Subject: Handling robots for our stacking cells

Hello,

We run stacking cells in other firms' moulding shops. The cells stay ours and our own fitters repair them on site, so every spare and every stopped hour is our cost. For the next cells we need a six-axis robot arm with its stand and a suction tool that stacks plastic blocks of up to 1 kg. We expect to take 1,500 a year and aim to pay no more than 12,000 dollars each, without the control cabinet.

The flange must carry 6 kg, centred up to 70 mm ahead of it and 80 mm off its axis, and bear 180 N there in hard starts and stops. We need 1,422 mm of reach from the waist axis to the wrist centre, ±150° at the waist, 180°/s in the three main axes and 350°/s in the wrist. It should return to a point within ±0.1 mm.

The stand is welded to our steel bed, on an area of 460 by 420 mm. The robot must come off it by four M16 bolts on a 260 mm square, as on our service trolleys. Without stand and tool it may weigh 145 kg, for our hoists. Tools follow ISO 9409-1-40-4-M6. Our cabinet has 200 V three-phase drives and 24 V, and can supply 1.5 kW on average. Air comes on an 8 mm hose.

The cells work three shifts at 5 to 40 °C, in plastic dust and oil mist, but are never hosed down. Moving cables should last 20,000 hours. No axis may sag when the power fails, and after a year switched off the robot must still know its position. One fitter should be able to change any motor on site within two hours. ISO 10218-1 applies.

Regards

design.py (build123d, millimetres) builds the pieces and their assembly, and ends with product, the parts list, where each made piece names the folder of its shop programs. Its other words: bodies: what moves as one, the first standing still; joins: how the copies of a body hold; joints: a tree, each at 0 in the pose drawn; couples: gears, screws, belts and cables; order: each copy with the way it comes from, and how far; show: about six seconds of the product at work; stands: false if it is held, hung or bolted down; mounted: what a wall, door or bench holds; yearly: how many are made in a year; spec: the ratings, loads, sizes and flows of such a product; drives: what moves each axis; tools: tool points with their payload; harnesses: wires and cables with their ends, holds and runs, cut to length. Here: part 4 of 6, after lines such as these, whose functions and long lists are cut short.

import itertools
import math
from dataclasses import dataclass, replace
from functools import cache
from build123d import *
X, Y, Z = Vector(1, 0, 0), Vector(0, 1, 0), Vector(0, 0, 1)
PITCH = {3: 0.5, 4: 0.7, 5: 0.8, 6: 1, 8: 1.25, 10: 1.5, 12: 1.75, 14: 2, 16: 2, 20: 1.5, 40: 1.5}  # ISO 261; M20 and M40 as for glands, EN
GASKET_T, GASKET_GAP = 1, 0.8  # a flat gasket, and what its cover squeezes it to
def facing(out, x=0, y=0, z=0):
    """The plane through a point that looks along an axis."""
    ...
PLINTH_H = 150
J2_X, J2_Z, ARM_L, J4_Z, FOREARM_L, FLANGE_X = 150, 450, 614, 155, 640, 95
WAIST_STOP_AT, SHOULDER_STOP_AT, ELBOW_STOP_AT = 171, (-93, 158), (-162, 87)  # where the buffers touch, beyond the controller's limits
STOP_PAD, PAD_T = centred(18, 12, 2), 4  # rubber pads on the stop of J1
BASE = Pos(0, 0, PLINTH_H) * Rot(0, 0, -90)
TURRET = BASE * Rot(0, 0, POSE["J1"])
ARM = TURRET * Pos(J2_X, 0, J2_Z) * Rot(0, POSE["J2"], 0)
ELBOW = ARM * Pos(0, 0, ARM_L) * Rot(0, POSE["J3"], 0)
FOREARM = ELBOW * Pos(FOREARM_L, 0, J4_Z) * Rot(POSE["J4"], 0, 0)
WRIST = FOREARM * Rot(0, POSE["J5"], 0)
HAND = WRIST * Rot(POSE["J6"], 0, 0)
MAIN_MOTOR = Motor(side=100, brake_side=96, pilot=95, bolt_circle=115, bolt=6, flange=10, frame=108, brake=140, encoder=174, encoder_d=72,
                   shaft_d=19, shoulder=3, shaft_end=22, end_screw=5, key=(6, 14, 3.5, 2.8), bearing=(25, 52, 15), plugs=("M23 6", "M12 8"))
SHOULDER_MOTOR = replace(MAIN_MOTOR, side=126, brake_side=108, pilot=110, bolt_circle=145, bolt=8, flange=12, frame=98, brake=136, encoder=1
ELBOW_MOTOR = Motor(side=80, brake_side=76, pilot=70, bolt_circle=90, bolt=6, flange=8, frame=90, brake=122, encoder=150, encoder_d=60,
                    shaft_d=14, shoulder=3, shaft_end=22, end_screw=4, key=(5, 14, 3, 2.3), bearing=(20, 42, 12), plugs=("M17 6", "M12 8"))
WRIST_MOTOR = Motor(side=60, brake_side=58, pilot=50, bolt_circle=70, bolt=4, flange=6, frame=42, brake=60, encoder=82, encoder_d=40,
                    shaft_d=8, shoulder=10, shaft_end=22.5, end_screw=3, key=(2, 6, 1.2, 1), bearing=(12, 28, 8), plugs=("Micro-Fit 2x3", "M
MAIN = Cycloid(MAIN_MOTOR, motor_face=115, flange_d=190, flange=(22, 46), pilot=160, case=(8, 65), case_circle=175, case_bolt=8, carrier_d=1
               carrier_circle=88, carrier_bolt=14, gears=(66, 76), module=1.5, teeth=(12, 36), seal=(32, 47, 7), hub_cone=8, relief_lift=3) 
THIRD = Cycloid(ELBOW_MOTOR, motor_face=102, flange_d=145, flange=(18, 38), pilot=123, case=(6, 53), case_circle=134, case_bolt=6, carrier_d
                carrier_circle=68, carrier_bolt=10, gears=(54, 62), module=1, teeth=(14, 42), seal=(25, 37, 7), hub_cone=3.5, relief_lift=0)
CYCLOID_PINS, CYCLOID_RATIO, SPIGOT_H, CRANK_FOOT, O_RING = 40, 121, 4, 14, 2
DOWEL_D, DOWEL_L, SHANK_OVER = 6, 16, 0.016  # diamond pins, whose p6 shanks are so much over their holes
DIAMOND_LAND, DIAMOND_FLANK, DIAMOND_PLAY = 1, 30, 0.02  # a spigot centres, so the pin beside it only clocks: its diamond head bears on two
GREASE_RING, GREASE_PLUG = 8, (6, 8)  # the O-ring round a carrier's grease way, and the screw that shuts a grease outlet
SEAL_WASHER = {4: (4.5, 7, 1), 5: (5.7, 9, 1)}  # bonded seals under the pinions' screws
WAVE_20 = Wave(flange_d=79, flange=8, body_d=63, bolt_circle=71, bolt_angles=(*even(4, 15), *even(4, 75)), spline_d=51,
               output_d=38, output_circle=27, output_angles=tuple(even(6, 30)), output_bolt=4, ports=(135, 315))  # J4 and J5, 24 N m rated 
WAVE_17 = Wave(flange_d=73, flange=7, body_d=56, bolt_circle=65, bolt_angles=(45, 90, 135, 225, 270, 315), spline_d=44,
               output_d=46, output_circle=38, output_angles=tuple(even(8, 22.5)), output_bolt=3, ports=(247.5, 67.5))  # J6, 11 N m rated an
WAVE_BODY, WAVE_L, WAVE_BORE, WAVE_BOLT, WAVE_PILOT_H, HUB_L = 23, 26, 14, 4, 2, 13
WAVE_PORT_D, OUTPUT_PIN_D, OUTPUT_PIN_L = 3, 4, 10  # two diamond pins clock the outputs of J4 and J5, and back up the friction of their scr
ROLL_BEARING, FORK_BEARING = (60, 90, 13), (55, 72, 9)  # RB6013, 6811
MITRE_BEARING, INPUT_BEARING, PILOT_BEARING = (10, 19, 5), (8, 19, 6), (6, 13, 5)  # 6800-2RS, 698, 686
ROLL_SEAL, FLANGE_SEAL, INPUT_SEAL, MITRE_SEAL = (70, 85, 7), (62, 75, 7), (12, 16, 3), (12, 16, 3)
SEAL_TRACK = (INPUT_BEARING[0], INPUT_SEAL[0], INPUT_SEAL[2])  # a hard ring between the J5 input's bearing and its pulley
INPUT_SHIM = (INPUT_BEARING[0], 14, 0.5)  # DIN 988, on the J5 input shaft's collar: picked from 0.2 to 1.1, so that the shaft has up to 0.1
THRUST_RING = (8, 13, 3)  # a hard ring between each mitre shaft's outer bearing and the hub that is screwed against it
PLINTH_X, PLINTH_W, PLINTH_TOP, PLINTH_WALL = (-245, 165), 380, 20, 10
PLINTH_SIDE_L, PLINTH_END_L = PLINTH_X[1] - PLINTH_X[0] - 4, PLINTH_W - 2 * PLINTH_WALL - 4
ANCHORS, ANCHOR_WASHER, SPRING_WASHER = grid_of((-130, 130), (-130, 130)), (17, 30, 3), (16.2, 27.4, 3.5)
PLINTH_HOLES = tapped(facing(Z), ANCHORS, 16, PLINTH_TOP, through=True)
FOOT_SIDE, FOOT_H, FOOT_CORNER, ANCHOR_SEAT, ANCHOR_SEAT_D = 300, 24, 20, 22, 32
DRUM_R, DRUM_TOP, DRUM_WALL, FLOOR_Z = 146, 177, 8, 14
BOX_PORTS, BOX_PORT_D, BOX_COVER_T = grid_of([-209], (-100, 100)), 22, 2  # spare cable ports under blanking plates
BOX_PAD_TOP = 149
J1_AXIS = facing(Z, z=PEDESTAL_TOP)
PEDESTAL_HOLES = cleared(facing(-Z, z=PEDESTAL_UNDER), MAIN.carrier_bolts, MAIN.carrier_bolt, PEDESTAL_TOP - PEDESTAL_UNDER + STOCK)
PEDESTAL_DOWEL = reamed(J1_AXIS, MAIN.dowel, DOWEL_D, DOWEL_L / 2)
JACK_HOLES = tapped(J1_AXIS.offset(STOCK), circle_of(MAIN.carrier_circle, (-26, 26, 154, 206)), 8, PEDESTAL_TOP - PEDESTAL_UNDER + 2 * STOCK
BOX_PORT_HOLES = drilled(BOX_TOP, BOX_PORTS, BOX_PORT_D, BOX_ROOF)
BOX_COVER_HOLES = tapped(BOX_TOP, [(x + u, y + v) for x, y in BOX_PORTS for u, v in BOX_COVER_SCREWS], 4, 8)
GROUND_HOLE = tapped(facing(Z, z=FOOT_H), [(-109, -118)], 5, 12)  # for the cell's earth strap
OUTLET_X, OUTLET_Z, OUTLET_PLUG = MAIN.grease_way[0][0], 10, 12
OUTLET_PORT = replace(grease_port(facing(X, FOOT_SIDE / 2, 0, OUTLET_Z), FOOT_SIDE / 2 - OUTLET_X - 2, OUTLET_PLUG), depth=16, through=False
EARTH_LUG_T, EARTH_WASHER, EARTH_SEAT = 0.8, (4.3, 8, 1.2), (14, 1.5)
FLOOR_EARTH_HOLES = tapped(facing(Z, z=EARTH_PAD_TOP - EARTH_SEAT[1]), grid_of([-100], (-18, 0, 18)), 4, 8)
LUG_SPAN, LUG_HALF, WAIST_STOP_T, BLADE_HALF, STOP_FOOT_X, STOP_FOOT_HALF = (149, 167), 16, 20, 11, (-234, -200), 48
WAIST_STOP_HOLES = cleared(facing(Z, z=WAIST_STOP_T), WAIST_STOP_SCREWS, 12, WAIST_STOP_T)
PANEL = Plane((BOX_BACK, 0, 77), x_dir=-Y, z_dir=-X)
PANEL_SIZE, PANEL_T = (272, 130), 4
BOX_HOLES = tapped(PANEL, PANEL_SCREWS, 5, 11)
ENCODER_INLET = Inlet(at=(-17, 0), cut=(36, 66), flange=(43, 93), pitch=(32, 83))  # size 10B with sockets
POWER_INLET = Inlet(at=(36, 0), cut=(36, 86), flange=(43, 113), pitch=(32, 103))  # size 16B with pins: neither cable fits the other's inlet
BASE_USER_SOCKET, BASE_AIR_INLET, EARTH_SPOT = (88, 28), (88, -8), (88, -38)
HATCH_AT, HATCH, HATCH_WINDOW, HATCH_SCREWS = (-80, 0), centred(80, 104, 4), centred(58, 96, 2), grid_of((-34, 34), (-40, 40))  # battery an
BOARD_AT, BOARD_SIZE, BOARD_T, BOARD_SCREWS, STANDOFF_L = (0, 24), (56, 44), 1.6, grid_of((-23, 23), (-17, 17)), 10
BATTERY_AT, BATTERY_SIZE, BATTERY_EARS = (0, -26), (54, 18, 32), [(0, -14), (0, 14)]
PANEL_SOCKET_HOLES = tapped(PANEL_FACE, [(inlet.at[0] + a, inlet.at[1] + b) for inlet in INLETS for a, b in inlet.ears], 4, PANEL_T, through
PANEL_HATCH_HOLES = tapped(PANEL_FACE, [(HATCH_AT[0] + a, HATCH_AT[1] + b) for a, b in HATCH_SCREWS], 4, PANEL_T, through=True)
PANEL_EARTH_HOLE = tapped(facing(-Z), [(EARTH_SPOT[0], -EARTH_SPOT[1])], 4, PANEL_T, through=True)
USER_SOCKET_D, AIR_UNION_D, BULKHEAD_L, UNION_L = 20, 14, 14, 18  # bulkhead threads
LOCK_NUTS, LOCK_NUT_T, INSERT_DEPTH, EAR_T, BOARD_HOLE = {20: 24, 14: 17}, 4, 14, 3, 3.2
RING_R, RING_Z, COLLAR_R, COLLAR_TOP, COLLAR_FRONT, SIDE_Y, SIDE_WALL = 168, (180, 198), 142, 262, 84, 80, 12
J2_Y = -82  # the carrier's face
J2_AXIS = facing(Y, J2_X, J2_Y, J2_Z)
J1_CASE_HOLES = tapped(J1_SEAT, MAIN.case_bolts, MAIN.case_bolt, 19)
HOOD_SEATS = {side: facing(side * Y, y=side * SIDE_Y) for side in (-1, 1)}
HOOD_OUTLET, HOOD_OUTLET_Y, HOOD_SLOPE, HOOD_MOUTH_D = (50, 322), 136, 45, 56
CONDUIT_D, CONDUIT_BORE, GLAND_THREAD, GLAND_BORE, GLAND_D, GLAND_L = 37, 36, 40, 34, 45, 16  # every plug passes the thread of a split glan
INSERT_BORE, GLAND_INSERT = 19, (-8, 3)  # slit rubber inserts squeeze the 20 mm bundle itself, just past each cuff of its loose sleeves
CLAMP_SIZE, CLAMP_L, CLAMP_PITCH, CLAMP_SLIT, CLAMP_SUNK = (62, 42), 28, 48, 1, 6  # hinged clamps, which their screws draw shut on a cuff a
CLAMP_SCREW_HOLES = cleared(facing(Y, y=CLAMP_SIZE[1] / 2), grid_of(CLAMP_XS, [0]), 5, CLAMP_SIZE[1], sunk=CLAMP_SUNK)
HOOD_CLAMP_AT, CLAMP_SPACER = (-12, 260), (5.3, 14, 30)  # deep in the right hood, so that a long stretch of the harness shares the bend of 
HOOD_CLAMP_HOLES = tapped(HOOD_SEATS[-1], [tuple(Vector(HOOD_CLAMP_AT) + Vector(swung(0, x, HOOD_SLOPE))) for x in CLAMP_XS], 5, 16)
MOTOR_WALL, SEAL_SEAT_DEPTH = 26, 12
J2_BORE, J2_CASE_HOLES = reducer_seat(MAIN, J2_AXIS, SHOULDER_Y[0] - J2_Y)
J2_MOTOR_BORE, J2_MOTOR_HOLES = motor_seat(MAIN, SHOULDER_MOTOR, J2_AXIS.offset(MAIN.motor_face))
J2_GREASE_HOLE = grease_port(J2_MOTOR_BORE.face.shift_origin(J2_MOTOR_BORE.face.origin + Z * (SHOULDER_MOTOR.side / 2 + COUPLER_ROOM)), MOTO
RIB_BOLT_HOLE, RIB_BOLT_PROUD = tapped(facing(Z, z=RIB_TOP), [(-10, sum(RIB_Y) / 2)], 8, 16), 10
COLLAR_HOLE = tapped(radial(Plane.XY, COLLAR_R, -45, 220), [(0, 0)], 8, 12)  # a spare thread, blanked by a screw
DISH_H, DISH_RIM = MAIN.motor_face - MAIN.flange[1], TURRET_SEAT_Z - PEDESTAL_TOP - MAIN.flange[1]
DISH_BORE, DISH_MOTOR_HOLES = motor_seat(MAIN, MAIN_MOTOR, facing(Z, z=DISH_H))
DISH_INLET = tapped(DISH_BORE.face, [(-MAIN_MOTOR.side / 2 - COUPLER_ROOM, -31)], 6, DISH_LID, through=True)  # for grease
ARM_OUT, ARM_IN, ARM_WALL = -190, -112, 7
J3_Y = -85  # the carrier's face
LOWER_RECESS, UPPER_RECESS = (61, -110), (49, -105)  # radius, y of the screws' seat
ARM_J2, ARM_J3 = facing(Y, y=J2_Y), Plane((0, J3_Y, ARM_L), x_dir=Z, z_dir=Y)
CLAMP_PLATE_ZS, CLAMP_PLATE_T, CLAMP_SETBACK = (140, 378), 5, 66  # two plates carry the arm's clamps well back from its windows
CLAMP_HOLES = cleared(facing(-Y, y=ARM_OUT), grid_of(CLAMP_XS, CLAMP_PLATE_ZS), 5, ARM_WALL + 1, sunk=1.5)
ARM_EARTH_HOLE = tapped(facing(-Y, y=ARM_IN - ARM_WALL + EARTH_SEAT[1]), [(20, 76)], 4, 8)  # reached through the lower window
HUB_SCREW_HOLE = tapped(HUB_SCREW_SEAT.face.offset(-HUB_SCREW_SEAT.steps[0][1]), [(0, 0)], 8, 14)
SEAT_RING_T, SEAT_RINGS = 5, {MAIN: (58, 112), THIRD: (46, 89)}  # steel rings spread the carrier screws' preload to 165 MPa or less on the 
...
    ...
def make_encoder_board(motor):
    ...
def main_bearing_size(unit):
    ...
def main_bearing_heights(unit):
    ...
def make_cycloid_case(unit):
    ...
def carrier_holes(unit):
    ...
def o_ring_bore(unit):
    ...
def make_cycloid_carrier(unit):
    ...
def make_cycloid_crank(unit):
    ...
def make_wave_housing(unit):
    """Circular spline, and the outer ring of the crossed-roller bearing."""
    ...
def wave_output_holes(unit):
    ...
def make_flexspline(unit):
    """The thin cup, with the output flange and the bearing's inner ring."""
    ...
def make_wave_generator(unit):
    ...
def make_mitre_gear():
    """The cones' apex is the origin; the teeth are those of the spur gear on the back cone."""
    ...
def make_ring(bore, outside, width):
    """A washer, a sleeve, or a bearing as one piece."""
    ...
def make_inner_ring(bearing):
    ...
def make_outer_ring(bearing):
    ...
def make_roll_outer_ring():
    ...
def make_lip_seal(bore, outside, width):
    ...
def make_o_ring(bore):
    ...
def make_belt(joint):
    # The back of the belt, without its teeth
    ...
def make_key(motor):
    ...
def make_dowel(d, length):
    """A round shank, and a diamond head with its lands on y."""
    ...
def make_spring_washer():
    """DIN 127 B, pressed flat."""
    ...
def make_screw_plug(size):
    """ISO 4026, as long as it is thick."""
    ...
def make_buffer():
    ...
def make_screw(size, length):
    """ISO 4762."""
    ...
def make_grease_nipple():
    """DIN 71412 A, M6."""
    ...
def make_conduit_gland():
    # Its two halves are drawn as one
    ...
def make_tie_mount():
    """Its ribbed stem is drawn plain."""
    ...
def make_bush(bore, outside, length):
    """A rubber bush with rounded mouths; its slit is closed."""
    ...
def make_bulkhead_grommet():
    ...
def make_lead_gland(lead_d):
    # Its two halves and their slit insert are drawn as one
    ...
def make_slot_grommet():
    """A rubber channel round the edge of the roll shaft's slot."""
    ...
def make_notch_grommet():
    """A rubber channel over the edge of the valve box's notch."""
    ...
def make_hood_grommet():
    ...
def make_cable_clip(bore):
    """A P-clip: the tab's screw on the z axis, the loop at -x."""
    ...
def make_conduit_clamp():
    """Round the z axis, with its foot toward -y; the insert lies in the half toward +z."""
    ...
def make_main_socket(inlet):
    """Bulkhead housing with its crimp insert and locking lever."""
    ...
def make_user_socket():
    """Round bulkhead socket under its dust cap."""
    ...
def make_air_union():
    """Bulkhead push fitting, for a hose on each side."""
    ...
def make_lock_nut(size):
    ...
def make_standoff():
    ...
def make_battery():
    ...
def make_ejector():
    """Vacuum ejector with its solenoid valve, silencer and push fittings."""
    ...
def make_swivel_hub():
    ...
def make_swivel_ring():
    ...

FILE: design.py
def make_elbow_fitting():
    with BuildPart() as fitting:
        spin([(0, -6), (3, -6), (3, 0), (5.5, 0), (5.5, FITTING_MOUTH.origin.Z + 5, 2), (0, FITTING_MOUTH.origin.Z + 5)])
        prism(hexagon(12), Plane.XY, 0, 4)
        prism(discs([(0, 0)], 13), FITTING_MOUTH, -FITTING_REACH, 0)
        prism(discs([(0, 0)], 4), FITTING_MOUTH, -FITTING_REACH, 0, Mode.SUBTRACT)
        prism(discs([(0, 0)], 3), Plane.XY, -6, FITTING_MOUTH.origin.Z + 1, Mode.SUBTRACT)
    return fitting.part


def make_suction_cup():
    with BuildPart() as cup:
        spin([(1.5, -7), (3, -7), (3, 0), (5, 0), (5, 7), (11, 10, 1), (6, 14), (CUP_D / 2, CUP_L), (CUP_D / 2 - 1.5, CUP_L), (1.5, 14)])
        prism(hexagon(12), Plane.XY, 0, 5)
        prism(discs([(0, 0)], 3), Plane.XY, 0, 5, Mode.SUBTRACT)
    return cup.part


# ================================================================ where the pieces stand
def on(frame, plane, height=0):
    return frame * plane.offset(height).location


def under(place):
    """The same place, looking the other way along its axis."""
    return place * Rot(180, 0, 0)


def mouths(frame, holes, lift=0):
    """A place on each hole's axis, so far out from its mouth or from the floor of its counterbore."""
    return [frame * Plane(at + holes.out * (lift - holes.sunk), z_dir=holes.out).location for at in holes.at]


def pinned(frame, holes, face, length):
    """A diamond pin half sunk in each hole of a face; a keyed punch sets it with its relieved sides toward and away from the spigot."""
    return [on(frame, Plane(at, x_dir=at - face.origin, z_dir=holes.out), -length / 2) for at in holes.at]


UNIT = {"J1": MAIN, "J2": MAIN, "J3": THIRD}
CASE = {"J1": on(TURRET, J1_AXIS), "J2": on(TURRET, J2_AXIS), "J3": on(ELBOW, J3_AXIS)}
CARRIER = {"J1": on(BASE, J1_AXIS), "J2": on(ARM, ARM_J2), "J3": on(ARM, ARM_J3)}
BELT_SIDE = {joint: on(FOREARM, side) for joint, side in SIDE.items()}
BELT_DRIVE = {joint: side * Pos(0, 0, STAND_OFF[joint]) for joint, side in BELT_SIDE.items()}
CROSS_SHAFT, NOSE_SHAFT = on(WRIST, SIDE["J6"]) * Rot(0, 0, 180 / MITRE_TEETH), on(WRIST, J6_AXIS)
WAVE = {"J4": on(ELBOW, J4_AXIS, J4_UNIT_X), "J5": under(on(FOREARM, SIDE["J5"], J5_UNIT_Y)), "J6": on(WRIST, J6_AXIS, J6_UNIT_X)}
WAVE_OUTPUT = {"J4": on(FOREARM, facing(X), J4_UNIT_X - FOREARM_L), "J5": under(on(WRIST, SIDE["J5"], J5_UNIT_Y)), "J6": on(HAND, J6_AXIS, J6_UNIT_X)}
MOTOR = {**{joint: CASE[joint] * Pos(0, 0, unit.motor_face) * Rot(0, 0, 90 * (joint == "J3")) for joint, unit in UNIT.items()}, "J4": under(on(ELBOW, J4_AXIS, J4_MOTOR_X)),
         **{joint: under(side * Pos(MOTOR_X[joint], 0, DECK_Y)) for joint, side in BELT_DRIVE.items()}}
ROTOR = {**MOTOR, **{joint: CARRIER[joint] * Pos(0, 0, unit.motor_face) for joint, unit in UNIT.items()}}
MOTOR_PLATE = {joint: side * Pos(MOTOR_X[joint], 0, DECK_Y) for joint, side in BELT_DRIVE.items()}
PULLEYS = [*[side * Pos(MOTOR_X[joint], 0, PULLEY_Y) for joint, side in BELT_DRIVE.items()], BELT_DRIVE["J5"] * Pos(0, 0, PULLEY_Y), CROSS_SHAFT * Pos(0, 0, PULLEY_Y)]
END_WASHERS = [WAVE["J4"] * Pos(0, 0, HUB_L), WAVE["J6"] * Pos(0, 0, HUB_L), *[under(shaft * Pos(0, 0, MITRE_HUB[0])) for shaft in (NOSE_SHAFT, CROSS_SHAFT)]]
SMALL_KEYS = [*[on(ROTOR[joint], key_plane(WRIST_MOTOR, WRIST_MOTOR.key_at)) for joint in ("J4", "J5", "J6")], *[on(BELT_SIDE["J5"], key_plane(WRIST_MOTOR, h)) for h in J5_SHAFT_KEYS],
              *[on(shaft, key_plane(WRIST_MOTOR, h)) for shaft in (NOSE_SHAFT, CROSS_SHAFT) for h in MITRE_SHAFT_KEYS]]
DISH_AT = CASE["J1"] * Pos(0, 0, MAIN.flange[1])
PANEL_AT = on(BASE, PANEL)
HATCH_PLACE = PANEL_AT * Pos(*HATCH_AT, PANEL_T)
BOARD_PLACE, BATTERY_PLACE = under(HATCH_PLACE * Pos(*BOARD_AT, -STANDOFF_L)), under(HATCH_PLACE * Pos(*BATTERY_AT))
EARTH_POINTS = mouths(PANEL_AT, PANEL_EARTH_HOLE) + mouths(BASE, FLOOR_EARTH_HOLES) + mouths(ARM, ARM_EARTH_HOLE) + mouths(FOREARM, DECK_EARTH_HOLE)
EARTH_HEADS = [place * Pos(0, 0, EARTH_LUG_T + EARTH_WASHER[2]) for place in EARTH_POINTS]
HOOD_AT = {side: on(TURRET, seat) for side, seat in HOOD_SEATS.items()}
POCKET_AT, CAP_AT, RETAINER_AT = on(ELBOW, POCKET_FACE, GASKET_GAP), on(ELBOW, BARREL_BACK_FACE, GASKET_GAP), on(ELBOW, ROLL_BORE.face)
SHAFT_AT, HUB_AT = on(FOREARM, facing(X), J4_OUTPUT_X - FOREARM_L), on(FOREARM, facing(X), ROLL_BEARING_X - FOREARM_L)
FLANGE_AT, TRAY_AT = on(HAND, J6_AXIS), on(ELBOW, VALVE_BOX)
TOOL_AT = FLANGE_AT * Pos(0, 0, FLANGE_X)
SWIVEL_AT, EJECTOR_PLACE, CLIP_AT = TOOL_AT * Pos(0, 0, TOOL_PLATE_T), TRAY_AT * Pos(*EJECTOR_AT, TRAY_T), on(SHAFT_AT, CLIP_FACE)
POST_AT, SWIVEL_RING_AT = SWIVEL_AT * Pos(0, 0, SWIVEL_L), NOSE_SHAFT * Pos(0, 0, FLANGE_X + TOOL_PLATE_T)
GLAND_AT = POCKET_AT * Pos(*POCKET_GLAND, POCKET_PLATE_T)
CLAMP_PLATES = [on(ARM, Plane((0, ARM_OUT + ARM_WALL, z), x_dir=side * X, z_dir=Y)) for side, z in zip((-1, 1), CLAMP_PLATE_ZS)]
CLAMP_FEET = [place * Pos(0, CLAMP_SETBACK, CLAMP_PLATE_T) for place in CLAMP_PLATES] + [HOOD_AT[-1] * Pos(*HOOD_CLAMP_AT, CLAMP_SPACER[2]) * Rot(0, 0, 90 + HOOD_SLOPE)]
CLAMPS = [on(foot, Plane((0, 0, CLAMP_SIZE[1] / 2), x_dir=-X, z_dir=Y)) for foot in CLAMP_FEET]
USER_SOCKETS = [PANEL_AT * Pos(*BASE_USER_SOCKET, PANEL_T), POCKET_AT * Pos(*POCKET_SOCKET, POCKET_PLATE_T)]
AIR_UNIONS = [PANEL_AT * Pos(*BASE_AIR_INLET, PANEL_T), POCKET_AT * Pos(*POCKET_AIR, POCKET_PLATE_T)]
COVER_AT = {joint: side * Pos(0, 0, BODY_HALF) for joint, side in BELT_SIDE.items()}
GUIDE_SPOTS = [spot for spot in COVER_SCREWS if spot[1] > 0]
GUIDES = [COVER_AT["J5"] * Pos(*spot, COVER_SEAT + GUIDE_SPACER[2]) * Rot(0, 0, GUIDE_LEAN) for spot in GUIDE_SPOTS]
FLOOR_BRACKETS = [BASE * Pos(*spot, FLOOR_Z) * Rot(0, 0, side * (LOOP_TIE + 90)) for side, spot in zip((-1, 1), LOOP_SCREWS)]
RING_BRACKETS = [under(TURRET * Pos(*spot, RING_Z[0]) * Rot(0, 0, side * (LOOP_TIE + 90))) for side, spot in zip((-1, 1), LOOP_SCREWS)]
HOOD_BRACKET_AT = HOOD_AT[1] * Pos(*HOOD_BRACKET) * Rot(0, 0, HOOD_BRACKET_LEAN)
COIL_BRACKET_AT = on(ELBOW, J4_AXIS, BULKHEAD_X + BULKHEAD_T) * Pos(*COIL_SCREW) * Rot(0, 0, COIL_TIE - 90)
BRACKETS = [*FLOOR_BRACKETS, *RING_BRACKETS, HOOD_BRACKET_AT, COIL_BRACKET_AT]
OUTER_CLIPS = [on(HOOD_AT[-1], HOOD_CLIP), *[on(ARM, face) for face in ARM_CLIPS]]
HOOD_OUTLETS = {side: on(place, hood_outlet(side)) for side, place in HOOD_AT.items()}
J4_GROMMET_AT, HUB_BUSH_AT = mouths(ELBOW, J4_LEAD_HOLE)[0], HUB_AT * Pos(0, 0, ROLL_HUB_FLANGE[1] - HUB_BUSH[2])
JACK_PLUGS = [under(place) for place in mouths(BASE, JACK_HOLES, -JACK_HOLES.depth)]
TIE_MOUNTS = [on(FOREARM, facing(-holes.out, *(at - holes.out * holes.depth))) for holes in TIE_MOUNT_HOLES.values() for at in sorted(holes.at, key=lambda spot: spot.Z)]
LEAD_GLANDS = mouths(TURRET, J1_LEAD_HOLE) + mouths(ELBOW, J3_LEAD_HOLE)
WAIST_STOP_PLACE = BASE * Pos(0, 0, BOX_PAD_TOP)

NOSE_PADS = [Rot(0, 0, side * WAIST_STOP_AT) * facing(-side * Y, sum(LUG_SPAN) / 2 + 1, side * (LUG_HALF + PAD_T), WAIST_STOP_T - STOP_PAD[2][1]).location for side in (-1, 1)]
PADS = [WAIST_STOP_PLACE * pad for pad in NOSE_PADS]
BUFFERS = [on(ARM, seat) for seat in BUFFER_SEATS]
SEAT_RING_AT = {"J2": CARRIER["J2"] * Pos(0, 0, LOWER_RECESS[1] - J2_Y - SEAT_RING_T), "J3": CARRIER["J3"] * Pos(0, 0, UPPER_RECESS[1] - J3_Y - SEAT_RING_T)}
WRIST_PORTS = [[mouths(ELBOW, port)[0] for port in J4_PORTS], mouths(under(WAVE["J5"]), J5_PORTS), [mouths(WRIST, port)[0] for port in MITRE_PORTS], [mouths(NOSE_SHAFT, port)[0] for port in J6_PORTS],
               [mouths(ELBOW, port)[0] for port in ROLL_PORTS]]
NIPPLES = mouths(DISH_AT, DISH_INLET) + mouths(TURRET, J2_GREASE_HOLE) + mouths(ELBOW, J3_GREASE_HOLE) + [inlet for inlet, _ in WRIST_PORTS]
VENTS = [vent for _, vent in WRIST_PORTS]
GREASE_PLUGS = mouths(ARM, LOWER_END["grease"]) + mouths(ARM, UPPER_END["grease"])
PINION_TIP = {joint: under(CARRIER[joint] * Pos(0, 0, pinion_levels(unit)[0])) for joint, unit in UNIT.items()}
DOWEL_SEATS = [(BASE, PEDESTAL_DOWEL, J1_AXIS), (ARM, LOWER_END["dowel"], ARM_J2), (ARM, UPPER_END["dowel"], ARM_J3), (FOREARM, ROOT_DOWEL, ROOT_SEAT), (FLANGE_AT, FLANGE_DOWEL, FLANGE_FACE)]
DOWELS = [place for seat in DOWEL_SEATS for place in pinned(*seat, DOWEL_L)]
OUTPUT_PINS = pinned(SHAFT_AT, SHAFT_PIN_HOLES, facing(-Z), OUTPUT_PIN_L) + pinned(WRIST, WRIST_PIN_HOLES, WRIST_OUTPUT_SEAT, OUTPUT_PIN_L)

# Socket screws, class 12.9, set like the plugs with a threadlocker that also seals: size, length, the body that carries them, and their places
# The fixed faces of all gear rooms are closed with liquid gasket, which has no piece
SCREWS = {
    "Anchor screw": (16, 50, "base", mouths(BASE, PLINTH_HOLES, ANCHOR_SEAT + ANCHOR_WASHER[2] + SPRING_WASHER[2])),
    "Panel screw": (5, 12, "base", mouths(BASE, BOX_HOLES, PANEL_T)),
    "Socket screw": (4, 8, "base", mouths(PANEL_AT, PANEL_SOCKET_HOLES, 4)),
    "Board screw": (3, 6, "base", [BOARD_PLACE * Pos(*spot, BOARD_T) for spot in BOARD_SCREWS]),
    "Battery screw": (3, 6, "base", [BATTERY_PLACE * Pos(*spot, EAR_T) for spot in BATTERY_EARS]),
    "Hatch screw": (4, 8, "base", mouths(PANEL_AT, PANEL_HATCH_HOLES, PANEL_T)),
    "Earth screw": (4, 6, "base", EARTH_HEADS[:1]),
    "Floor earth screw": (4, 8, "base", EARTH_HEADS[1:4]),
    "Arm earth screw": (4, 8, "lower arm", EARTH_HEADS[4:5]),
    "Forearm earth screw": (4, 8, "forearm", EARTH_HEADS[5:]),
    "Ground screw": (5, 10, "base", mouths(BASE, GROUND_HOLE)),
    "Port cover screw": (4, 8, "base", mouths(BASE, BOX_COVER_HOLES, BOX_COVER_T)),
    "Waist stop screw": (12, 35, "base", mouths(WAIST_STOP_PLACE, WAIST_STOP_HOLES)),
    "Floor bracket screw": (5, 10, "base", [place * Pos(0, 0, BRACKET_T) for place in FLOOR_BRACKETS]),
    "Ring bracket screw": (5, 10, "turret", [place * Pos(0, 0, BRACKET_T) for place in RING_BRACKETS]),
    "Hood bracket screw": (5, 10, "turret", [HOOD_BRACKET_AT * Pos(0, 0, BRACKET_T)]),
    "Coil bracket screw": (5, 10, "elbow", [COIL_BRACKET_AT * Pos(0, 0, BRACKET_T)]),
    "J1 carrier screw": (14, 45, "base", mouths(BASE, PEDESTAL_HOLES)),
    "J1 case screw": (8, 65, "turret", mouths(TURRET, J1_CASE_HOLES, DISH_RIM + MAIN.flange_t)),
    "J1 motor screw": (6, 22, "turret", mouths(DISH_AT, DISH_MOTOR_HOLES, MAIN_MOTOR.flange)),
    "J1 pinion screw": (5, 40, "J1 rotor", [PINION_TIP["J1"] * Pos(0, 0, SEAL_WASHER[5][2])]),
    "J2 case screw": (8, 40, "turret", mouths(TURRET, J2_CASE_HOLES, MAIN.flange_t)),
    "J2 motor screw": (8, 25, "turret", mouths(TURRET, J2_MOTOR_HOLES, SHOULDER_MOTOR.flange)),
    "J2 pinion screw": (5, 40, "J2 rotor", [PINION_TIP["J2"] * Pos(0, 0, SEAL_WASHER[5][2])]),
    "Right hood screw": (6, 65, "turret", mouths(HOOD_AT[-1], hood_holes(-1))),
    "Left hood screw": (6, 65, "turret", mouths(HOOD_AT[1], hood_holes(1))),
    "Hood clip screw": (4, 6, "turret", mouths(HOOD_AT[-1], HOOD_CLIP_HOLE, CLIP_T)),
    "Arm clip screw": (4, 8, "lower arm", mouths(ARM, ARM_CLIP_HOLES, CLIP_T)),
    "J2 carrier screw": (14, 55, "lower arm", mouths(ARM, LOWER_END["screws"], SEAT_RING_T)),
    "J3 carrier screw": (10, 40, "lower arm", mouths(ARM, UPPER_END["screws"], SEAT_RING_T)),
    "Clamp screw": (5, 40, "lower arm", mouths(CLAMPS[0], CLAMP_SCREW_HOLES) + mouths(CLAMPS[1], CLAMP_SCREW_HOLES)),
    "Clamp plate screw": (5, 10, "lower arm", mouths(ARM, CLAMP_HOLES)),
    "Hood clamp screw": (5, 80, "turret", mouths(CLAMPS[2], CLAMP_SCREW_HOLES)),
    "Collar screw": (8, 10, "turret", mouths(TURRET, COLLAR_HOLE)),
    "Hub screw": (8, 12, "lower arm", mouths(ARM, HUB_SCREW_HOLE)),
    "Ledge screw": (4, 8, "elbow", mouths(ELBOW, LEDGE_SCREW_HOLES)),
    "Rib bolt": (8, 25, "turret", mouths(TURRET, RIB_BOLT_HOLE, RIB_BOLT_PROUD)),
    "Web screw": (6, 8, "elbow", mouths(ELBOW, WEB_HOLES)),
    "J3 case screw": (6, 30, "elbow", mouths(ELBOW, J3_CASE_HOLES, THIRD.flange_t)),
    "J3 motor screw": (6, 20, "elbow", mouths(ELBOW, J3_MOTOR_HOLES, ELBOW_MOTOR.flange)),
    "J3 pinion screw": (4, 35, "J3 rotor", [PINION_TIP["J3"] * Pos(0, 0, SEAL_WASHER[4][2])]),
    "J4 unit screw": (4, 25, "elbow", mouths(under(WAVE["J4"]), J4_FLANGE_HOLES)),
    "J4 motor screw": (4, 14, "elbow", mouths(under(WAVE["J4"]), J4_FLANGE_THREADS, WRIST_MOTOR.flange)),
    "Cap screw": (5, 55, "elbow", mouths(CAP_AT, CAP_HOLES)),
    "Retainer screw": (5, 16, "elbow", mouths(RETAINER_AT, RETAINER_HOLES)),
    "Elbow plate screw": (5, 16, "elbow", mouths(ELBOW, POCKET_HOLES, GASKET_GAP + POCKET_PLATE_T)),
    "Socket plate screw": (5, 16, "elbow", mouths(ELBOW, SOCKET_PLATE_HOLES, GASKET_GAP + POCKET_PLATE_T)),
    "Tray screw": (5, 16, "elbow", mouths(TRAY_AT, TRAY_HOLES)),
    "Ejector screw": (4, 10, "elbow", mouths(TRAY_AT, TRAY_EJECTOR_HOLES, EAR_T)),
    "Right box screw": (4, 8, "elbow", mouths(TRAY_AT, TRAY_LID_HOLES[-1], VALVE_BOX_T)),
    "Left box screw": (4, 8, "elbow", mouths(TRAY_AT, TRAY_LID_HOLES[1], VALVE_BOX_T)),
    "J4 output screw": (4, 12, "forearm", [SHAFT_AT * Pos(*spot, SHAFT_FLOOR) for spot in WAVE_20.output_bolts]),
    "Clip screw": (4, 6, "forearm", [CLIP_AT * Pos(0, 0, CLIP_T)]),
    "Roll hub screw": (4, 40, "forearm", mouths(HUB_AT, ROLL_HUB_HOLES)),
    "Forearm screw": (6, 20, "forearm", mouths(FOREARM, ROOT_HOLES)),
    "J5 unit screw": (4, 20, "forearm", mouths(under(WAVE["J5"]), J5_CAP_HOLES)),
    **{f"{joint} motor screw": (4, 10, "forearm", [MOTOR[joint] * Pos(*spot, WRIST_MOTOR.flange) for spot in WRIST_MOTOR.bolts]) for joint in SIDE},
    **{f"{joint} plate screw": (4, 12, "forearm", mouths(FOREARM, DECK_HOLES[joint], PLATE_T)) for joint in SIDE},
    "J5 cover screw": (5, 14, "forearm", [COVER_AT["J5"] * Pos(*spot, COVER_SEAT) for spot in COVER_SCREWS if spot not in GUIDE_SPOTS]),
    "Guide screw": (5, 45, "forearm", [place * Pos(0, 0, GUIDE_T) for place in GUIDES]),
    "J6 cover screw": (5, 14, "forearm", mouths(COVER_AT["J6"], COVER_HOLES)),
    "J5 output screw": (4, 10, "wrist", mouths(WRIST, WRIST_OUTPUT_HOLES)),
    "Trunnion screw": (4, 30, "wrist", mouths(on(WRIST, SIDE["J6"]), TRUNNION_HOLES)),
    "J6 unit screw": (4, 25, "wrist", mouths(NOSE_SHAFT, NOSE_RING_HOLES)),
    "Sleeve screw": (3, 8, "wrist", mouths(NOSE_SHAFT, SLEEVE_HOLES)),
    "Torque arm screw": (3, 8, "wrist", mouths(NOSE_SHAFT, TORQUE_ARM_HOLES, TORQUE_ARM_T)),
    "J6 output screw": (3, 12, "flange", mouths(FLANGE_AT, FLANGE_HOLES)),
    "Tool screw": (6, 16, "flange", mouths(TOOL_AT, TOOL_PLATE_HOLES)),
    "Post screw": (4, 35, "flange", mouths(POST_AT, POST_HOLES)),
}


def screws(name):
    size, length, _, places = SCREWS[name]
    return each(places, make_screw(size, length))


def each(places, piece):
    return [place * piece for place in places]


if __name__ == "__main__":
    wrist_motors = [MOTOR["J4"], MOTOR["J5"], MOTOR["J6"]]
    main_cases, main_carriers = [CASE["J1"], CASE["J2"]], [CARRIER["J1"], CARRIER["J2"]]
    mitre_bearings = [shaft * Pos(0, 0, h) for shaft in (NOSE_SHAFT, CROSS_SHAFT) for h in MITRE_BEARING_YS]
    plinth_middle = sum(PLINTH_X) / 2
    assembly = Compound(children=[
        BASE * make_plinth_top(),  # Plinth top-1
        *each([BASE * Pos(plinth_middle, y + PLINTH_WALL / 2, -PLINTH_H) * Rot(90, 0, 0) for y in (-(PLINTH_END_L + PLINTH_WALL) / 2, (PLINTH_END_L + PLINTH_WALL) / 2)], make_plinth_side()),  # Plinth side
        *each([BASE * Pos(plinth_middle + x - PLINTH_WALL / 2, 0, -PLINTH_H) * Plane.YZ.location for x in (PLINTH_WALL - PLINTH_SIDE_L / 2, PLINTH_SIDE_L / 2 - PLINTH_WALL)], make_plinth_end()),  # Plinth end
        BASE * make_base(),  # Base-1
        WAIST_STOP_PLACE * make_waist_stop(),  # Waist stop-1
        TURRET * make_turret(),  # Turret-1
        DISH_AT * make_motor_base(),  # Motor base-1
        HOOD_AT[-1] * make_right_hood(),  # Right hood-1
        HOOD_AT[1] * make_left_hood(),  # Left hood-1
        ARM * make_lower_arm(),  # Lower arm-1
        ELBOW * make_elbow_housing(),  # Elbow housing-1
        CAP_AT * make_motor_cap(),  # Motor cap-1
        POCKET_AT * make_elbow_plate(),  # Elbow plate-1
        under(WAVE["J4"]) * make_motor_flange(),  # Motor flange-1
        SHAFT_AT * make_roll_shaft(),  # Roll shaft-1
        SHAFT_AT * Pos(0, 0, SHAFT_L) * make_roll_shim(),  # Roll shim-1
        HUB_AT * make_roll_hub(),  # Roll hub-1
        RETAINER_AT * make_bearing_retainer(),  # Bearing retainer-1
        FOREARM * make_forearm(),  # Forearm-1
        *each(COVER_AT.values(), make_side_cover()),  # Side cover
        *each(MOTOR_PLATE.values(), make_motor_plate()),  # Motor plate
        *each(PULLEYS, make_pulley()),  # Pulley
        *each([place * Pos(0, 0, HUB_L) for place in PULLEYS], make_pulley_disc()),  # Pulley disc
        under(WAVE["J5"]) * make_input_cap(),  # Input cap-1
        BELT_SIDE["J5"] * make_input_shaft(),  # Input shaft-1
        WRIST * make_wrist(),  # Wrist-1
        on(WRIST, SIDE["J6"]) * make_trunnion(),  # Trunnion-1
        NOSE_SHAFT * make_bearing_sleeve(),  # Bearing sleeve-1
        *each([NOSE_SHAFT, CROSS_SHAFT], make_mitre_shaft()),  # Mitre shaft
        NOSE_SHAFT * make_nose_ring(),  # Nose ring-1
        FLANGE_AT * make_tool_flange(),  # Tool flange-1
        *each(main_carriers, make_main_pinion()),  # Main pinion
        CARRIER["J3"] * make_elbow_pinion(),  # Elbow pinion-1
        PANEL_AT * make_connector_plate(),  # Connector plate-1
        BOARD_PLACE * make_battery_board(),  # Battery board-1
        TRAY_AT * make_valve_tray(),  # Valve tray-1
        TRAY_AT * make_valve_box(),  # Valve box-1
        *each(GUIDES, make_hose_guide()),  # Hose guide
        *each(BRACKETS, make_cable_bracket()),  # Cable bracket
        TOOL_AT * make_tool_plate(),  # Tool plate-1
        POST_AT * make_tool_post(),  # Tool post-1
        NOSE_SHAFT * Pos(0, 0, NOSE_END) * make_torque_arm(),  # Torque arm-1
        SEAT_RING_AT["J2"] * make_shoulder_seat_ring(),  # Shoulder seat ring-1
        SEAT_RING_AT["J3"] * make_elbow_seat_ring(),  # Elbow seat ring-1
        *each(PADS, make_stop_pad()),  # Stop pad
        HATCH_PLACE * make_battery_hatch(),  # Battery hatch-1
        POCKET_AT * make_socket_plate(),  # Socket plate-1
        *each(mouths(BASE, BOX_PORT_HOLES), make_box_cover()),  # Box cover
        *each(CLAMP_PLATES, make_clamp_plate()),  # Clamp plate
        on(ELBOW, BARREL_BACK_FACE) * make_cap_gasket(),  # Cap gasket-1
        on(ELBOW, POCKET_FACE) * make_pocket_gasket(),  # Pocket gasket-1
        MOTOR["J1"] * make_motor_frame(MAIN_MOTOR),  # Waist motor frame-1
        MOTOR["J1"] * make_motor_stator(MAIN_MOTOR),  # Waist motor stator-1
        ROTOR["J1"] * make_motor_rotor(MAIN_MOTOR),  # Waist motor rotor-1
        MOTOR["J1"] * make_motor_brake(MAIN_MOTOR),  # Waist motor brake-1
        MOTOR["J1"] * make_motor_encoder(MAIN_MOTOR),  # Waist motor encoder-1
        MOTOR["J1"] * make_encoder_board(MAIN_MOTOR),  # Waist motor encoder board-1
        *each([MOTOR["J1"] * Pos(0, 0, h) for h in motor_inside(MAIN_MOTOR)[2]], make_ring(*MAIN_MOTOR.bearing)),  # Waist motor bearing
        MOTOR["J2"] * make_motor_frame(SHOULDER_MOTOR),  # Shoulder motor frame-1
        MOTOR["J2"] * make_motor_stator(SHOULDER_MOTOR),  # Shoulder motor stator-1
        ROTOR["J2"] * make_motor_rotor(SHOULDER_MOTOR),  # Shoulder motor rotor-1
        MOTOR["J2"] * make_motor_brake(SHOULDER_MOTOR),  # Shoulder motor brake-1
        MOTOR["J2"] * make_motor_encoder(SHOULDER_MOTOR),  # Shoulder motor encoder-1
        MOTOR["J2"] * make_encoder_board(SHOULDER_MOTOR),  # Shoulder motor encoder board-1
        *each([MOTOR["J2"] * Pos(0, 0, h) for h in motor_inside(SHOULDER_MOTOR)[2]], make_ring(*SHOULDER_MOTOR.bearing)),  # Shoulder motor bearing
        MOTOR["J3"] * make_motor_frame(ELBOW_MOTOR),  # Elbow motor frame-1
        MOTOR["J3"] * make_motor_stator(ELBOW_MOTOR),  # Elbow motor stator-1
        ROTOR["J3"] * make_motor_rotor(ELBOW_MOTOR),  # Elbow motor rotor-1
        MOTOR["J3"] * make_motor_brake(ELBOW_MOTOR),  # Elbow motor brake-1
        MOTOR["J3"] * make_motor_encoder(ELBOW_MOTOR),  # Elbow motor encoder-1
        MOTOR["J3"] * make_encoder_board(ELBOW_MOTOR),  # Elbow motor encoder board-1
        *each([MOTOR["J3"] * Pos(0, 0, h) for h in motor_inside(ELBOW_MOTOR)[2]], make_ring(*ELBOW_MOTOR.bearing)),  # Elbow motor bearing
        *each(wrist_motors, make_motor_frame(WRIST_MOTOR)),  # Wrist motor frame
        *each(wrist_motors, make_motor_stator(WRIST_MOTOR)),  # Wrist motor stator
        *each(wrist_motors, make_motor_rotor(WRIST_MOTOR)),  # Wrist motor rotor
        *each(wrist_motors, make_motor_brake(WRIST_MOTOR)),  # Wrist motor brake
        *each(wrist_motors, make_motor_encoder(WRIST_MOTOR)),  # Wrist motor encoder
        *each(wrist_motors, make_encoder_board(WRIST_MOTOR)),  # Wrist motor encoder board

        *each([place * Pos(0, 0, h) for place in wrist_motors for h in motor_inside(WRIST_MOTOR)[2]], make_ring(*WRIST_MOTOR.bearing)),  # Wrist motor bearing
        *each(main_cases, make_cycloid_case(MAIN)),  # Main reducer case
        *each([case * Pos(0, 0, h) for case in main_cases for h in main_bearing_heights(MAIN)], make_ring(*main_bearing_size(MAIN))),  # Main reducer bearing
        *each(main_carriers, make_cycloid_carrier(MAIN)),  # Main reducer carrier
        *each([carrier * Pos(x, 0, 0) for carrier in main_carriers for x in (MAIN.crank_r, -MAIN.crank_r)], make_cycloid_crank(MAIN)),  # Main reducer crank
        CASE["J3"] * make_cycloid_case(THIRD),  # Elbow reducer case-1
        *each([CASE["J3"] * Pos(0, 0, h) for h in main_bearing_heights(THIRD)], make_ring(*main_bearing_size(THIRD))),  # Elbow reducer bearing
        CARRIER["J3"] * make_cycloid_carrier(THIRD),  # Elbow reducer carrier-1
        *each([CARRIER["J3"] * Pos(x, 0, 0) for x in (THIRD.crank_r, -THIRD.crank_r)], make_cycloid_crank(THIRD)),  # Elbow reducer crank
        *each([WAVE["J4"], WAVE["J5"]], make_wave_housing(WAVE_20)),  # Wrist circular spline
        *each([WAVE_OUTPUT["J4"], WAVE_OUTPUT["J5"]], make_flexspline(WAVE_20)),  # Wrist flexspline
        *each([WAVE["J4"], WAVE["J5"]], make_wave_generator(WAVE_20)),  # Wrist wave generator
        WAVE["J6"] * make_wave_housing(WAVE_17),  # Flange circular spline-1
        WAVE_OUTPUT["J6"] * make_flexspline(WAVE_17),  # Flange flexspline-1
        WAVE["J6"] * make_wave_generator(WAVE_17),  # Flange wave generator-1
        *each([NOSE_SHAFT, CROSS_SHAFT], make_mitre_gear()),  # Mitre gear
        BELT_DRIVE["J5"] * Pos(0, 0, BELT_Y) * make_belt("J5"),  # J5 belt-1
        BELT_DRIVE["J6"] * Pos(0, 0, BELT_Y) * make_belt("J6"),  # J6 belt-1
        HUB_AT * make_inner_ring(ROLL_BEARING),  # Roll bearing inner-1
        on(ELBOW, J4_AXIS, ROLL_BEARING_X) * make_roll_outer_ring(),  # Roll bearing outer-1
        BELT_SIDE["J6"] * Pos(0, 0, FORK_BEARING_Y) * make_inner_ring(FORK_BEARING),  # Fork bearing inner-1
        BELT_SIDE["J6"] * Pos(0, 0, FORK_BEARING_Y) * make_outer_ring(FORK_BEARING),  # Fork bearing outer-1
        under(WAVE["J5"]) * make_inner_ring(INPUT_BEARING),  # Input bearing inner-1
        under(WAVE["J5"]) * make_outer_ring(INPUT_BEARING),  # Input bearing outer-1
        BELT_SIDE["J5"] * Pos(0, 0, J5_SHAFT_FROM) * make_inner_ring(PILOT_BEARING),  # Pilot bearing inner-1
        BELT_SIDE["J5"] * Pos(0, 0, J5_SHAFT_FROM) * make_outer_ring(PILOT_BEARING),  # Pilot bearing outer-1
        *each(mitre_bearings, make_inner_ring(MITRE_BEARING)),  # Mitre bearing inner
        *each(mitre_bearings, make_outer_ring(MITRE_BEARING)),  # Mitre bearing outer
        *each([place * Pos(0, 0, -SEAL_SEAT_DEPTH) for place in (MOTOR["J1"], MOTOR["J2"])], make_lip_seal(*MAIN.seal)),  # Main pinion seal
        MOTOR["J3"] * Pos(0, 0, -SEAL_SEAT_DEPTH) * make_lip_seal(*THIRD.seal),  # Elbow pinion seal-1
        RETAINER_AT * Pos(0, 0, RETAINER_T - ROLL_SEAL[2]) * make_lip_seal(*ROLL_SEAL),  # Roll seal-1
        NOSE_SHAFT * Pos(0, 0, FLANGE_SEAL_X) * make_lip_seal(*FLANGE_SEAL),  # Flange seal-1
        under(WAVE["J5"]) * Pos(0, 0, J5_CAP_HUB[1] - INPUT_SEAL[2]) * make_lip_seal(*INPUT_SEAL),  # Input seal-1
        under(WAVE["J5"]) * Pos(0, 0, INPUT_BEARING[2]) * make_ring(*SEAL_TRACK),  # Seal track-1
        BELT_SIDE["J5"] * Pos(0, 0, J5_SHIM_Y) * make_ring(*INPUT_SHIM),  # Input shim-1
        *each([shaft * Pos(0, 0, PULLEY_Y - THRUST_RING[2]) for shaft in (NOSE_SHAFT, CROSS_SHAFT)], make_ring(*THRUST_RING)),  # Thrust ring
        CROSS_SHAFT * Pos(0, 0, MITRE_SEAL_Y) * make_lip_seal(*MITRE_SEAL),  # Mitre seal-1
        *each([carrier * Pos(0, 0, 0.375 * O_RING) for carrier in main_carriers], make_o_ring(o_ring_bore(MAIN))),  # Main O-ring
        CARRIER["J3"] * Pos(0, 0, 0.375 * O_RING) * make_o_ring(o_ring_bore(THIRD)),  # Elbow O-ring-1
        *each([CARRIER[joint] * Pos(*unit.grease_way[0], -0.375 * O_RING) for joint, unit in UNIT.items()], make_o_ring(GREASE_RING)),  # Grease O-ring
        POST_AT * Pos(0, 0, 0.375 * O_RING) * make_o_ring(POST_RING),  # Post O-ring-1
        *each([PINION_TIP["J1"], PINION_TIP["J2"]], make_ring(*SEAL_WASHER[MAIN_MOTOR.end_screw])),  # Main pinion washer
        PINION_TIP["J3"] * make_ring(*SEAL_WASHER[ELBOW_MOTOR.end_screw]),  # Elbow pinion washer-1
        *each([on(ROTOR[joint], key_plane(MAIN_MOTOR, MAIN_MOTOR.key_at)) for joint in ("J1", "J2")], make_key(MAIN_MOTOR)),  # Main key
        on(ROTOR["J3"], key_plane(ELBOW_MOTOR, ELBOW_MOTOR.key_at)) * make_key(ELBOW_MOTOR),  # Elbow key-1
        *each(SMALL_KEYS, make_key(WRIST_MOTOR)),  # Wrist key
        *each(END_WASHERS, make_ring(*END_WASHER)),  # End washer
        *each([place * Pos(0, 0, END_WASHER[2]) for place in END_WASHERS], make_screw(*END_SCREW)),  # End screw
        *each([place * Pos(0, 0, HUB_L + PULLEY_DISC_T) for place in PULLEYS], make_screw(*END_SCREW)),  # Pulley screw
        *each(DOWELS, make_dowel(DOWEL_D, DOWEL_L)),  # Dowel
        *each(OUTPUT_PINS, make_dowel(OUTPUT_PIN_D, OUTPUT_PIN_L)),  # Output pin
        *each(NIPPLES, make_grease_nipple()),  # Grease nipple
        *each(GREASE_PLUGS, make_screw(*GREASE_PLUG)),  # Grease plug
        *each(VENTS, make_screw_plug(6)),  # Vent plug
        mouths(BASE, OUTLET_PORT)[0] * make_screw_plug(OUTLET_PLUG),  # Outlet plug-1
        *each(JACK_PLUGS, make_screw_plug(JACK_HOLES.d)),  # Jack plug
        *each(BUFFERS, make_buffer()),  # Buffer
        *each(mouths(BASE, PLINTH_HOLES, ANCHOR_SEAT), make_ring(*ANCHOR_WASHER)),  # Anchor washer
        *each(mouths(BASE, PLINTH_HOLES, ANCHOR_SEAT + ANCHOR_WASHER[2]), make_spring_washer()),  # Spring washer
        PANEL_AT * Pos(*ENCODER_INLET.at, PANEL_T) * make_main_socket(ENCODER_INLET),  # Encoder socket-1
        PANEL_AT * Pos(*POWER_INLET.at, PANEL_T) * make_main_socket(POWER_INLET),  # Power inlet-1
        *each(USER_SOCKETS, make_user_socket()),  # User socket
        *each([under(place * Pos(0, 0, -t)) for place, t in zip(USER_SOCKETS, (PANEL_T, POCKET_PLATE_T))], make_lock_nut(USER_SOCKET_D)),  # Socket nut
        *each(AIR_UNIONS, make_air_union()),  # Air union
        *each([under(place * Pos(0, 0, -t)) for place, t in zip(AIR_UNIONS, (PANEL_T, POCKET_PLATE_T))], make_lock_nut(AIR_UNION_D)),  # Union nut
        *each([BOARD_PLACE * Pos(*spot, -STANDOFF_L) for spot in BOARD_SCREWS], make_standoff()),  # Standoff
        *each([place * Pos(0, 0, EARTH_LUG_T) for place in EARTH_POINTS], make_ring(*EARTH_WASHER)),  # Earth washer
        BATTERY_PLACE * make_battery(),  # Battery-1
        GLAND_AT * make_conduit_gland(),  # Conduit gland-1
        GLAND_AT * Pos(0, 0, GLAND_INSERT[0]) * make_bush(INSERT_BORE, GLAND_BORE, GLAND_INSERT[1] - GLAND_INSERT[0]),  # Gland insert-1
        *each(LEAD_GLANDS, make_lead_gland(LEAD_D)),  # Lead gland
        HOOD_OUTLETS[1] * make_lead_gland(J2_LEAD_D),  # Hood gland-1
        SHAFT_AT * make_slot_grommet(),  # Slot grommet-1
        HOOD_OUTLETS[-1] * make_hood_grommet(),  # Hood grommet-1
        J4_GROMMET_AT * make_bulkhead_grommet(),  # Bulkhead grommet-1
        *each(TIE_MOUNTS, make_tie_mount()),  # Tie mount
        HUB_BUSH_AT * make_bush(HUB_BUSH[0], HUB_BUSH[1] + BUSH_BARB, HUB_BUSH[2]),  # Hub bush-1
        *each([place * Pos(0, 0, -GUIDE_SPACER[2]) for place in GUIDES], make_ring(*GUIDE_SPACER)),  # Guide spacer
        *each(CLAMPS, make_conduit_clamp()),  # Conduit clamp
        *each(CLAMPS, make_bush(INSERT_BORE, CONDUIT_D, CLAMP_L / 2)),  # Clamp insert
        *each(mouths(TURRET, HOOD_CLAMP_HOLES), make_ring(*CLAMP_SPACER)),  # Clamp spacer
        TRAY_AT * make_notch_grommet(),  # Notch grommet-1
        EJECTOR_PLACE * make_ejector(),  # Ejector-1
        CLIP_AT * make_cable_clip(CLIP_BORE),  # Cable clip-1
        *each(OUTER_CLIPS, make_cable_clip(VALVE_CABLE_D)),  # Outer clip
        SWIVEL_AT * make_swivel_hub(),  # Swivel hub-1
        SWIVEL_RING_AT * make_swivel_ring(),  # Swivel ring-1
        on(SWIVEL_RING_AT, SWIVEL_PORT) * make_elbow_fitting(),  # Tool fitting-1
        POST_AT * Pos(0, 0, TOOL_POST_L) * make_suction_cup(),  # Suction cup-1
        *screws("Anchor screw"),  # Anchor screw
        *screws("Panel screw"),  # Panel screw
        *screws("Socket screw"),  # Socket screw
        *screws("Board screw"),  # Board screw
        *screws("Battery screw"),  # Battery screw
        *screws("Hatch screw"),  # Hatch screw
        *screws("Earth screw"),  # Earth screw
        *screws("Floor earth screw"),  # Floor earth screw
        *screws("Arm earth screw"),  # Arm earth screw
        *screws("Forearm earth screw"),  # Forearm earth screw
        *screws("Ground screw"),  # Ground screw
        *screws("Port cover screw"),  # Port cover screw
        *screws("Waist stop screw"),  # Waist stop screw
        *screws("Floor bracket screw"),  # Floor bracket screw
        *screws("Ring bracket screw"),  # Ring bracket screw
        *screws("Hood bracket screw"),  # Hood bracket screw
        *screws("Coil bracket screw"),  # Coil bracket screw
        *screws("J1 carrier screw"),  # J1 carrier screw
        *screws("J1 case screw"),  # J1 case screw
        *screws("J1 motor screw"),  # J1 motor screw
        *screws("J1 pinion screw"),  # J1 pinion screw
        *screws("J2 case screw"),  # J2 case screw
        *screws("J2 motor screw"),  # J2 motor screw
        *screws("J2 pinion screw"),  # J2 pinion screw
        *screws("Right hood screw"),  # Right hood screw
        *screws("Left hood screw"),  # Left hood screw
        *screws("Hood clip screw"),  # Hood clip screw
        *screws("Arm clip screw"),  # Arm clip screw
        *screws("J2 carrier screw"),  # J2 carrier screw
        *screws("J3 carrier screw"),  # J3 carrier screw
        *screws("Clamp screw"),  # Clamp screw
        *screws("Clamp plate screw"),  # Clamp plate screw
        *screws("Hood clamp screw"),  # Hood clamp screw
        *screws("Collar screw"),  # Collar screw
        *screws("Hub screw"),  # Hub screw
        *screws("Ledge screw"),  # Ledge screw
        *screws("Rib bolt"),  # Rib bolt
        *screws("Web screw"),  # Web screw
        *screws("J3 case screw"),  # J3 case screw
        *screws("J3 motor screw"),  # J3 motor screw
        *screws("J3 pinion screw"),  # J3 pinion screw
        *screws("J4 unit screw"),  # J4 unit screw
        *screws("J4 motor screw"),  # J4 motor screw
        *screws("Cap screw"),  # Cap screw
        *screws("Retainer screw"),  # Retainer screw
        *screws("Elbow plate screw"),  # Elbow plate screw
        *screws("Socket plate screw"),  # Socket plate screw
        *screws("Tray screw"),  # Tray screw
        *screws("Ejector screw"),  # Ejector screw
        *screws("Right box screw"),  # Right box screw
        *screws("Left box screw"),  # Left box screw
        *screws("J4 output screw"),  # J4 output screw
        *screws("Clip screw"),  # Clip screw
        *screws("Roll hub screw"),  # Roll hub screw
        *screws("Forearm screw"),  # Forearm screw
        *screws("J5 unit screw"),  # J5 unit screw
        *screws("J5 motor screw"),  # J5 motor screw
        *screws("J6 motor screw"),  # J6 motor screw
        *screws("J5 plate screw"),  # J5 plate screw
        *screws("J6 plate screw"),  # J6 plate screw
        *screws("J5 cover screw"),  # J5 cover screw
        *screws("Guide screw"),  # Guide screw
        *screws("J6 cover screw"),  # J6 cover screw
        *screws("J5 output screw"),  # J5 output screw
        *screws("Trunnion screw"),  # Trunnion screw
        *screws("J6 unit screw"),  # J6 unit screw
        *screws("Sleeve screw"),  # Sleeve screw
        *screws("Torque arm screw"),  # Torque arm screw
        *screws("J6 output screw"),  # J6 output screw
        *screws("Tool screw"),  # Tool screw
        *screws("Post screw"),  # Post screw
    ])


# ================================================================ parts list
BLUE, BLACK, ZINC, STEEL, MOTOR_BLACK = "#1f5fc4 paint", "black paint", "zinc steel", "steel", "#161616 paint"
CAST, BAR, PLATE, GEAR_STEEL = "aluminium A356", "aluminium 6061-T6", "mild steel S235", "case-hardening steel 16MnCr5"
MADE = {
    "Plinth top": (PLATE, BLACK), "Plinth side": (PLATE, BLACK), "Plinth end": (PLATE, BLACK),
    "Base": ("cast iron", BLUE), "Connector plate": (PLATE, BLUE), "Battery board": ("FR4", "green plastic"),
    "Turret": (CAST, BLUE), "Motor base": (CAST, "aluminium"), "Right hood": (CAST, BLUE), "Left hood": (CAST, BLUE), "Main pinion": (GEAR_STEEL, STEEL),
    "Lower arm": (CAST, BLUE), "Elbow housing": (CAST, BLUE), "Elbow pinion": (GEAR_STEEL, STEEL), "Motor cap": (CAST, BLUE), "Elbow plate": (PLATE, BLUE),
    "Motor flange": (BAR, "aluminium"), "Roll shaft": ("steel C45", "blackened steel"), "Roll hub": ("steel C45", "blackened steel"), "Bearing retainer": (BAR, BLUE),
    "Forearm": (CAST, BLUE), "Side cover": ("aluminium A380", BLUE), "Motor plate": (PLATE, ZINC), "Pulley": (BAR, "aluminium"), "Pulley disc": ("steel DC01", ZINC),
    "Input cap": (BAR, "aluminium"), "Input shaft": ("alloy steel 42CrMo4", STEEL), "Mitre shaft": ("alloy steel 42CrMo4", STEEL),
    "Wrist": (CAST, BLUE), "Trunnion": ("aluminium 7075-T6", "aluminium"), "Bearing sleeve": (BAR, "aluminium"), "Nose ring": (BAR, BLUE), "Tool flange": ("steel C45", "brass"),
    "Valve tray": (BAR, "aluminium"), "Valve box": ("steel DC01", "#5577b4 paint"), "Hose guide": ("stainless steel 304", "stainless steel"), "Cable bracket": ("steel DC01", ZINC),
    "Tool plate": ("aluminium 7075-T6", "aluminium"), "Tool post": ("aluminium 7075-T6", "aluminium"), "Waist stop": (PLATE, BLUE), "Roll shim": ("stainless steel 304", "stainless steel"),
    "Torque arm": ("stainless steel 304", "stainless steel"), "Shoulder seat ring": ("steel C45", BLUE), "Elbow seat ring": ("steel C45", BLUE), "Stop pad": ("rubber NBR", "black rubber"),
    "Battery hatch": (PLATE, BLUE), "Socket plate": (PLATE, BLUE), "Box cover": (PLATE, BLUE),
    "Clamp plate": (PLATE, ZINC), "Cap gasket": ("rubber NBR", "black rubber"), "Pocket gasket": ("rubber NBR", "black rubber"),
}
ROTARY_UNION = "flat rotary union for vacuum, one passage, M6 port, with torque pin"
CONDUIT_CLAMP = f"hinged conduit clamp {CONDUIT_D} mm, with a slit strain-relief insert for {INSERT_BORE} to {INSERT_BORE + 2} mm"
CONDUIT_GLAND = f"split conduit gland M{GLAND_THREAD}x1.5 for {CONDUIT_D} mm, with a slit strain-relief insert for {INSERT_BORE} to {INSERT_BORE + 2} mm"
PAINTED_SCREWS = ("J2 carrier screw", "J3 carrier screw", "Clamp plate screw", "Collar screw", "Hub screw", "Ledge screw", "Right hood screw", "Left hood screw",
                  "Cap screw", "Elbow plate screw", "Socket plate screw", "Forearm screw", "Web screw", "Port cover screw")
PLATED_SCREWS = ("Right box screw", "Left box screw", "Earth screw", "Floor earth screw", "Arm earth screw", "Forearm earth screw", "Ground screw")


def bought(name, finish, material, grams, *threads):
    return {"bought": name, "finish": finish, "material": material, "grams": grams, **({"threads": list(threads)} if threads else {})}


def thread(size, start, end, male=True, pitch=None):
    """A thread on a piece's z axis."""
    return {"male": male, "d": size, "pitch": pitch or PITCH[size], "from": [0, 0, start], "to": [0, 0, end]}


def threads_of(holes):
    return [{"male": False, "d": holes.d, "pitch": PITCH[holes.d], "from": list(at), "to": list(at - holes.out * holes.depth)} for at in holes.at]


def motor_parts(size, motor, name, grams):
    looks = {"frame": (MOTOR_BLACK, "aluminium"), "stator": ("copper", STEEL), "rotor": (STEEL, STEEL), "bearing": (STEEL, STEEL),
             "brake": (MOTOR_BLACK, STEEL), "encoder": (MOTOR_BLACK, "aluminium"), "encoder board": ("green plastic", "FR4")}
    return {f"{size} motor {part}": bought(name, *look, weight, *threads_of(motor_end_hole(motor)) * (part == "rotor")) for (part, look), weight in zip(looks.items(), grams)}


def cycloid_parts(size, unit, name, case, bearing, carrier, crank):
    return {f"{size} reducer case": bought(name, "blackened steel", STEEL, case), f"{size} reducer bearing": bought(name, STEEL, STEEL, bearing),
            f"{size} reducer carrier": bought(name, STEEL, STEEL, carrier, *threads_of(carrier_holes(unit))), f"{size} reducer crank": bought(name, STEEL, STEEL, crank)}


def wave_parts(size, unit, name, housing, cup, cam):
    return {f"{size} circular spline": bought(name, "blackened steel", STEEL, housing), f"{size} wave generator": bought(name, STEEL, STEEL, cam),
            f"{size} flexspline": bought(name, STEEL, STEEL, cup, *threads_of(wave_output_holes(unit)))}


def lip_seal(size, grams):
    return bought("radial shaft seal DIN 3760 A {}x{}x{} NBR".format(*size), "black rubber", "rubber NBR", grams)


def diamond_pin(d, length, grams):
    return bought(f"diamond locating pin {d}x{length}, hardened and ground, p6 shank, head {d - DIAMOND_PLAY:g}", STEEL, STEEL, grams)


PIECES = {
    **{name: {"folder": name.lower().replace(" ", "_"), "material": material, "finish": finish} for name, (material, finish) in MADE.items()},
    **motor_parts("Waist", MAIN_MOTOR, "AC servo motor 200 V 1 kW 3.2 N m 5000 rpm, with 24 V brake and absolute encoder", (950, 2100, 1050, 130, 1050, 170, 20)),
    **motor_parts("Shoulder", SHOULDER_MOTOR, "AC servo motor 200 V 1.3 kW 4.2 N m 5000 rpm, with 24 V brake and absolute encoder", (1400, 2900, 1450, 130, 1450, 170, 20)),
    **motor_parts("Elbow", ELBOW_MOTOR, "AC servo motor 200 V 600 W 1.9 N m 5000 rpm, with 24 V brake and absolute encoder", (520, 1250, 600, 70, 700, 110, 15)),
    **motor_parts("Wrist", WRIST_MOTOR, "flat AC servo motor 200 V 100 W 0.32 N m 6000 rpm, with shaft seal, 24 V brake and absolute encoder", (140, 210, 120, 20, 200, 30, 6)),
    **cycloid_parts("Main", MAIN, "two-stage cycloidal reducer, RV-40E size, ratio 121, 412 N m", 3500, 300, 4600, 300),
    **cycloid_parts("Elbow", THIRD, "two-stage cycloidal reducer, RV-20E size, ratio 121, 167 N m", 1700, 150, 2400, 150),
    **wave_parts("Wrist", WAVE_20, "flat strain wave reducer size 20, ratio 80, 24 N m, with crossed-roller output bearing", 280, 170, 90),
    **wave_parts("Flange", WAVE_17, "flat strain wave reducer size 17, ratio 50, 11 N m, with crossed-roller output bearing", 220, 150, 65),
    "Mitre gear": bought("ground mitre bevel gear, module 1.5, 18 teeth, case-hardened", STEEL, STEEL, 16),  # the shop has no bevel gear generator
    **{f"{joint} belt": bought(f"toothed belt HTD {length}-5M-{BELT_W}", "black rubber", "rubber CR", length // 25) for joint, length in BELT_L.items()},
    **{f"Roll bearing {ring}": bought("crossed-roller bearing RB6013UU, sealed on both sides", STEEL, STEEL, grams) for ring, grams in (("inner", 110), ("outer", 190))},
    **{f"Fork bearing {ring}": bought("sealed ball bearing 6811-2RS", STEEL, STEEL, grams) for ring, grams in (("inner", 30), ("outer", 53))},
    **{f"{name} bearing {ring}": {"bought": f"BEARING {number}"} for name, number in (("Input", 698), ("Pilot", 686)) for ring in ("inner", "outer")},
    **{f"Mitre bearing {ring}": bought("sealed ball bearing 6800-2RS", STEEL, STEEL, grams) for ring, grams in (("inner", 2), ("outer", 3.5))},
    **{name: bought("sealing ring G {}x{}x{} NBR".format(*size), "black rubber", "rubber NBR", 0.5) for name, size in (("Input seal", INPUT_SEAL), ("Mitre seal", MITRE_SEAL))},
    "Seal track": bought("hardened and ground spacer ring {}x{}x{}".format(*SEAL_TRACK), STEEL, STEEL, 1.5),
    "Input shim": bought("shim ring DIN 988 {}x{}x{}".format(*INPUT_SHIM), STEEL, STEEL, 0.4),
    "Thrust ring": bought("hardened and ground spacer ring {}x{}x{}".format(*THRUST_RING), STEEL, STEEL, 2),
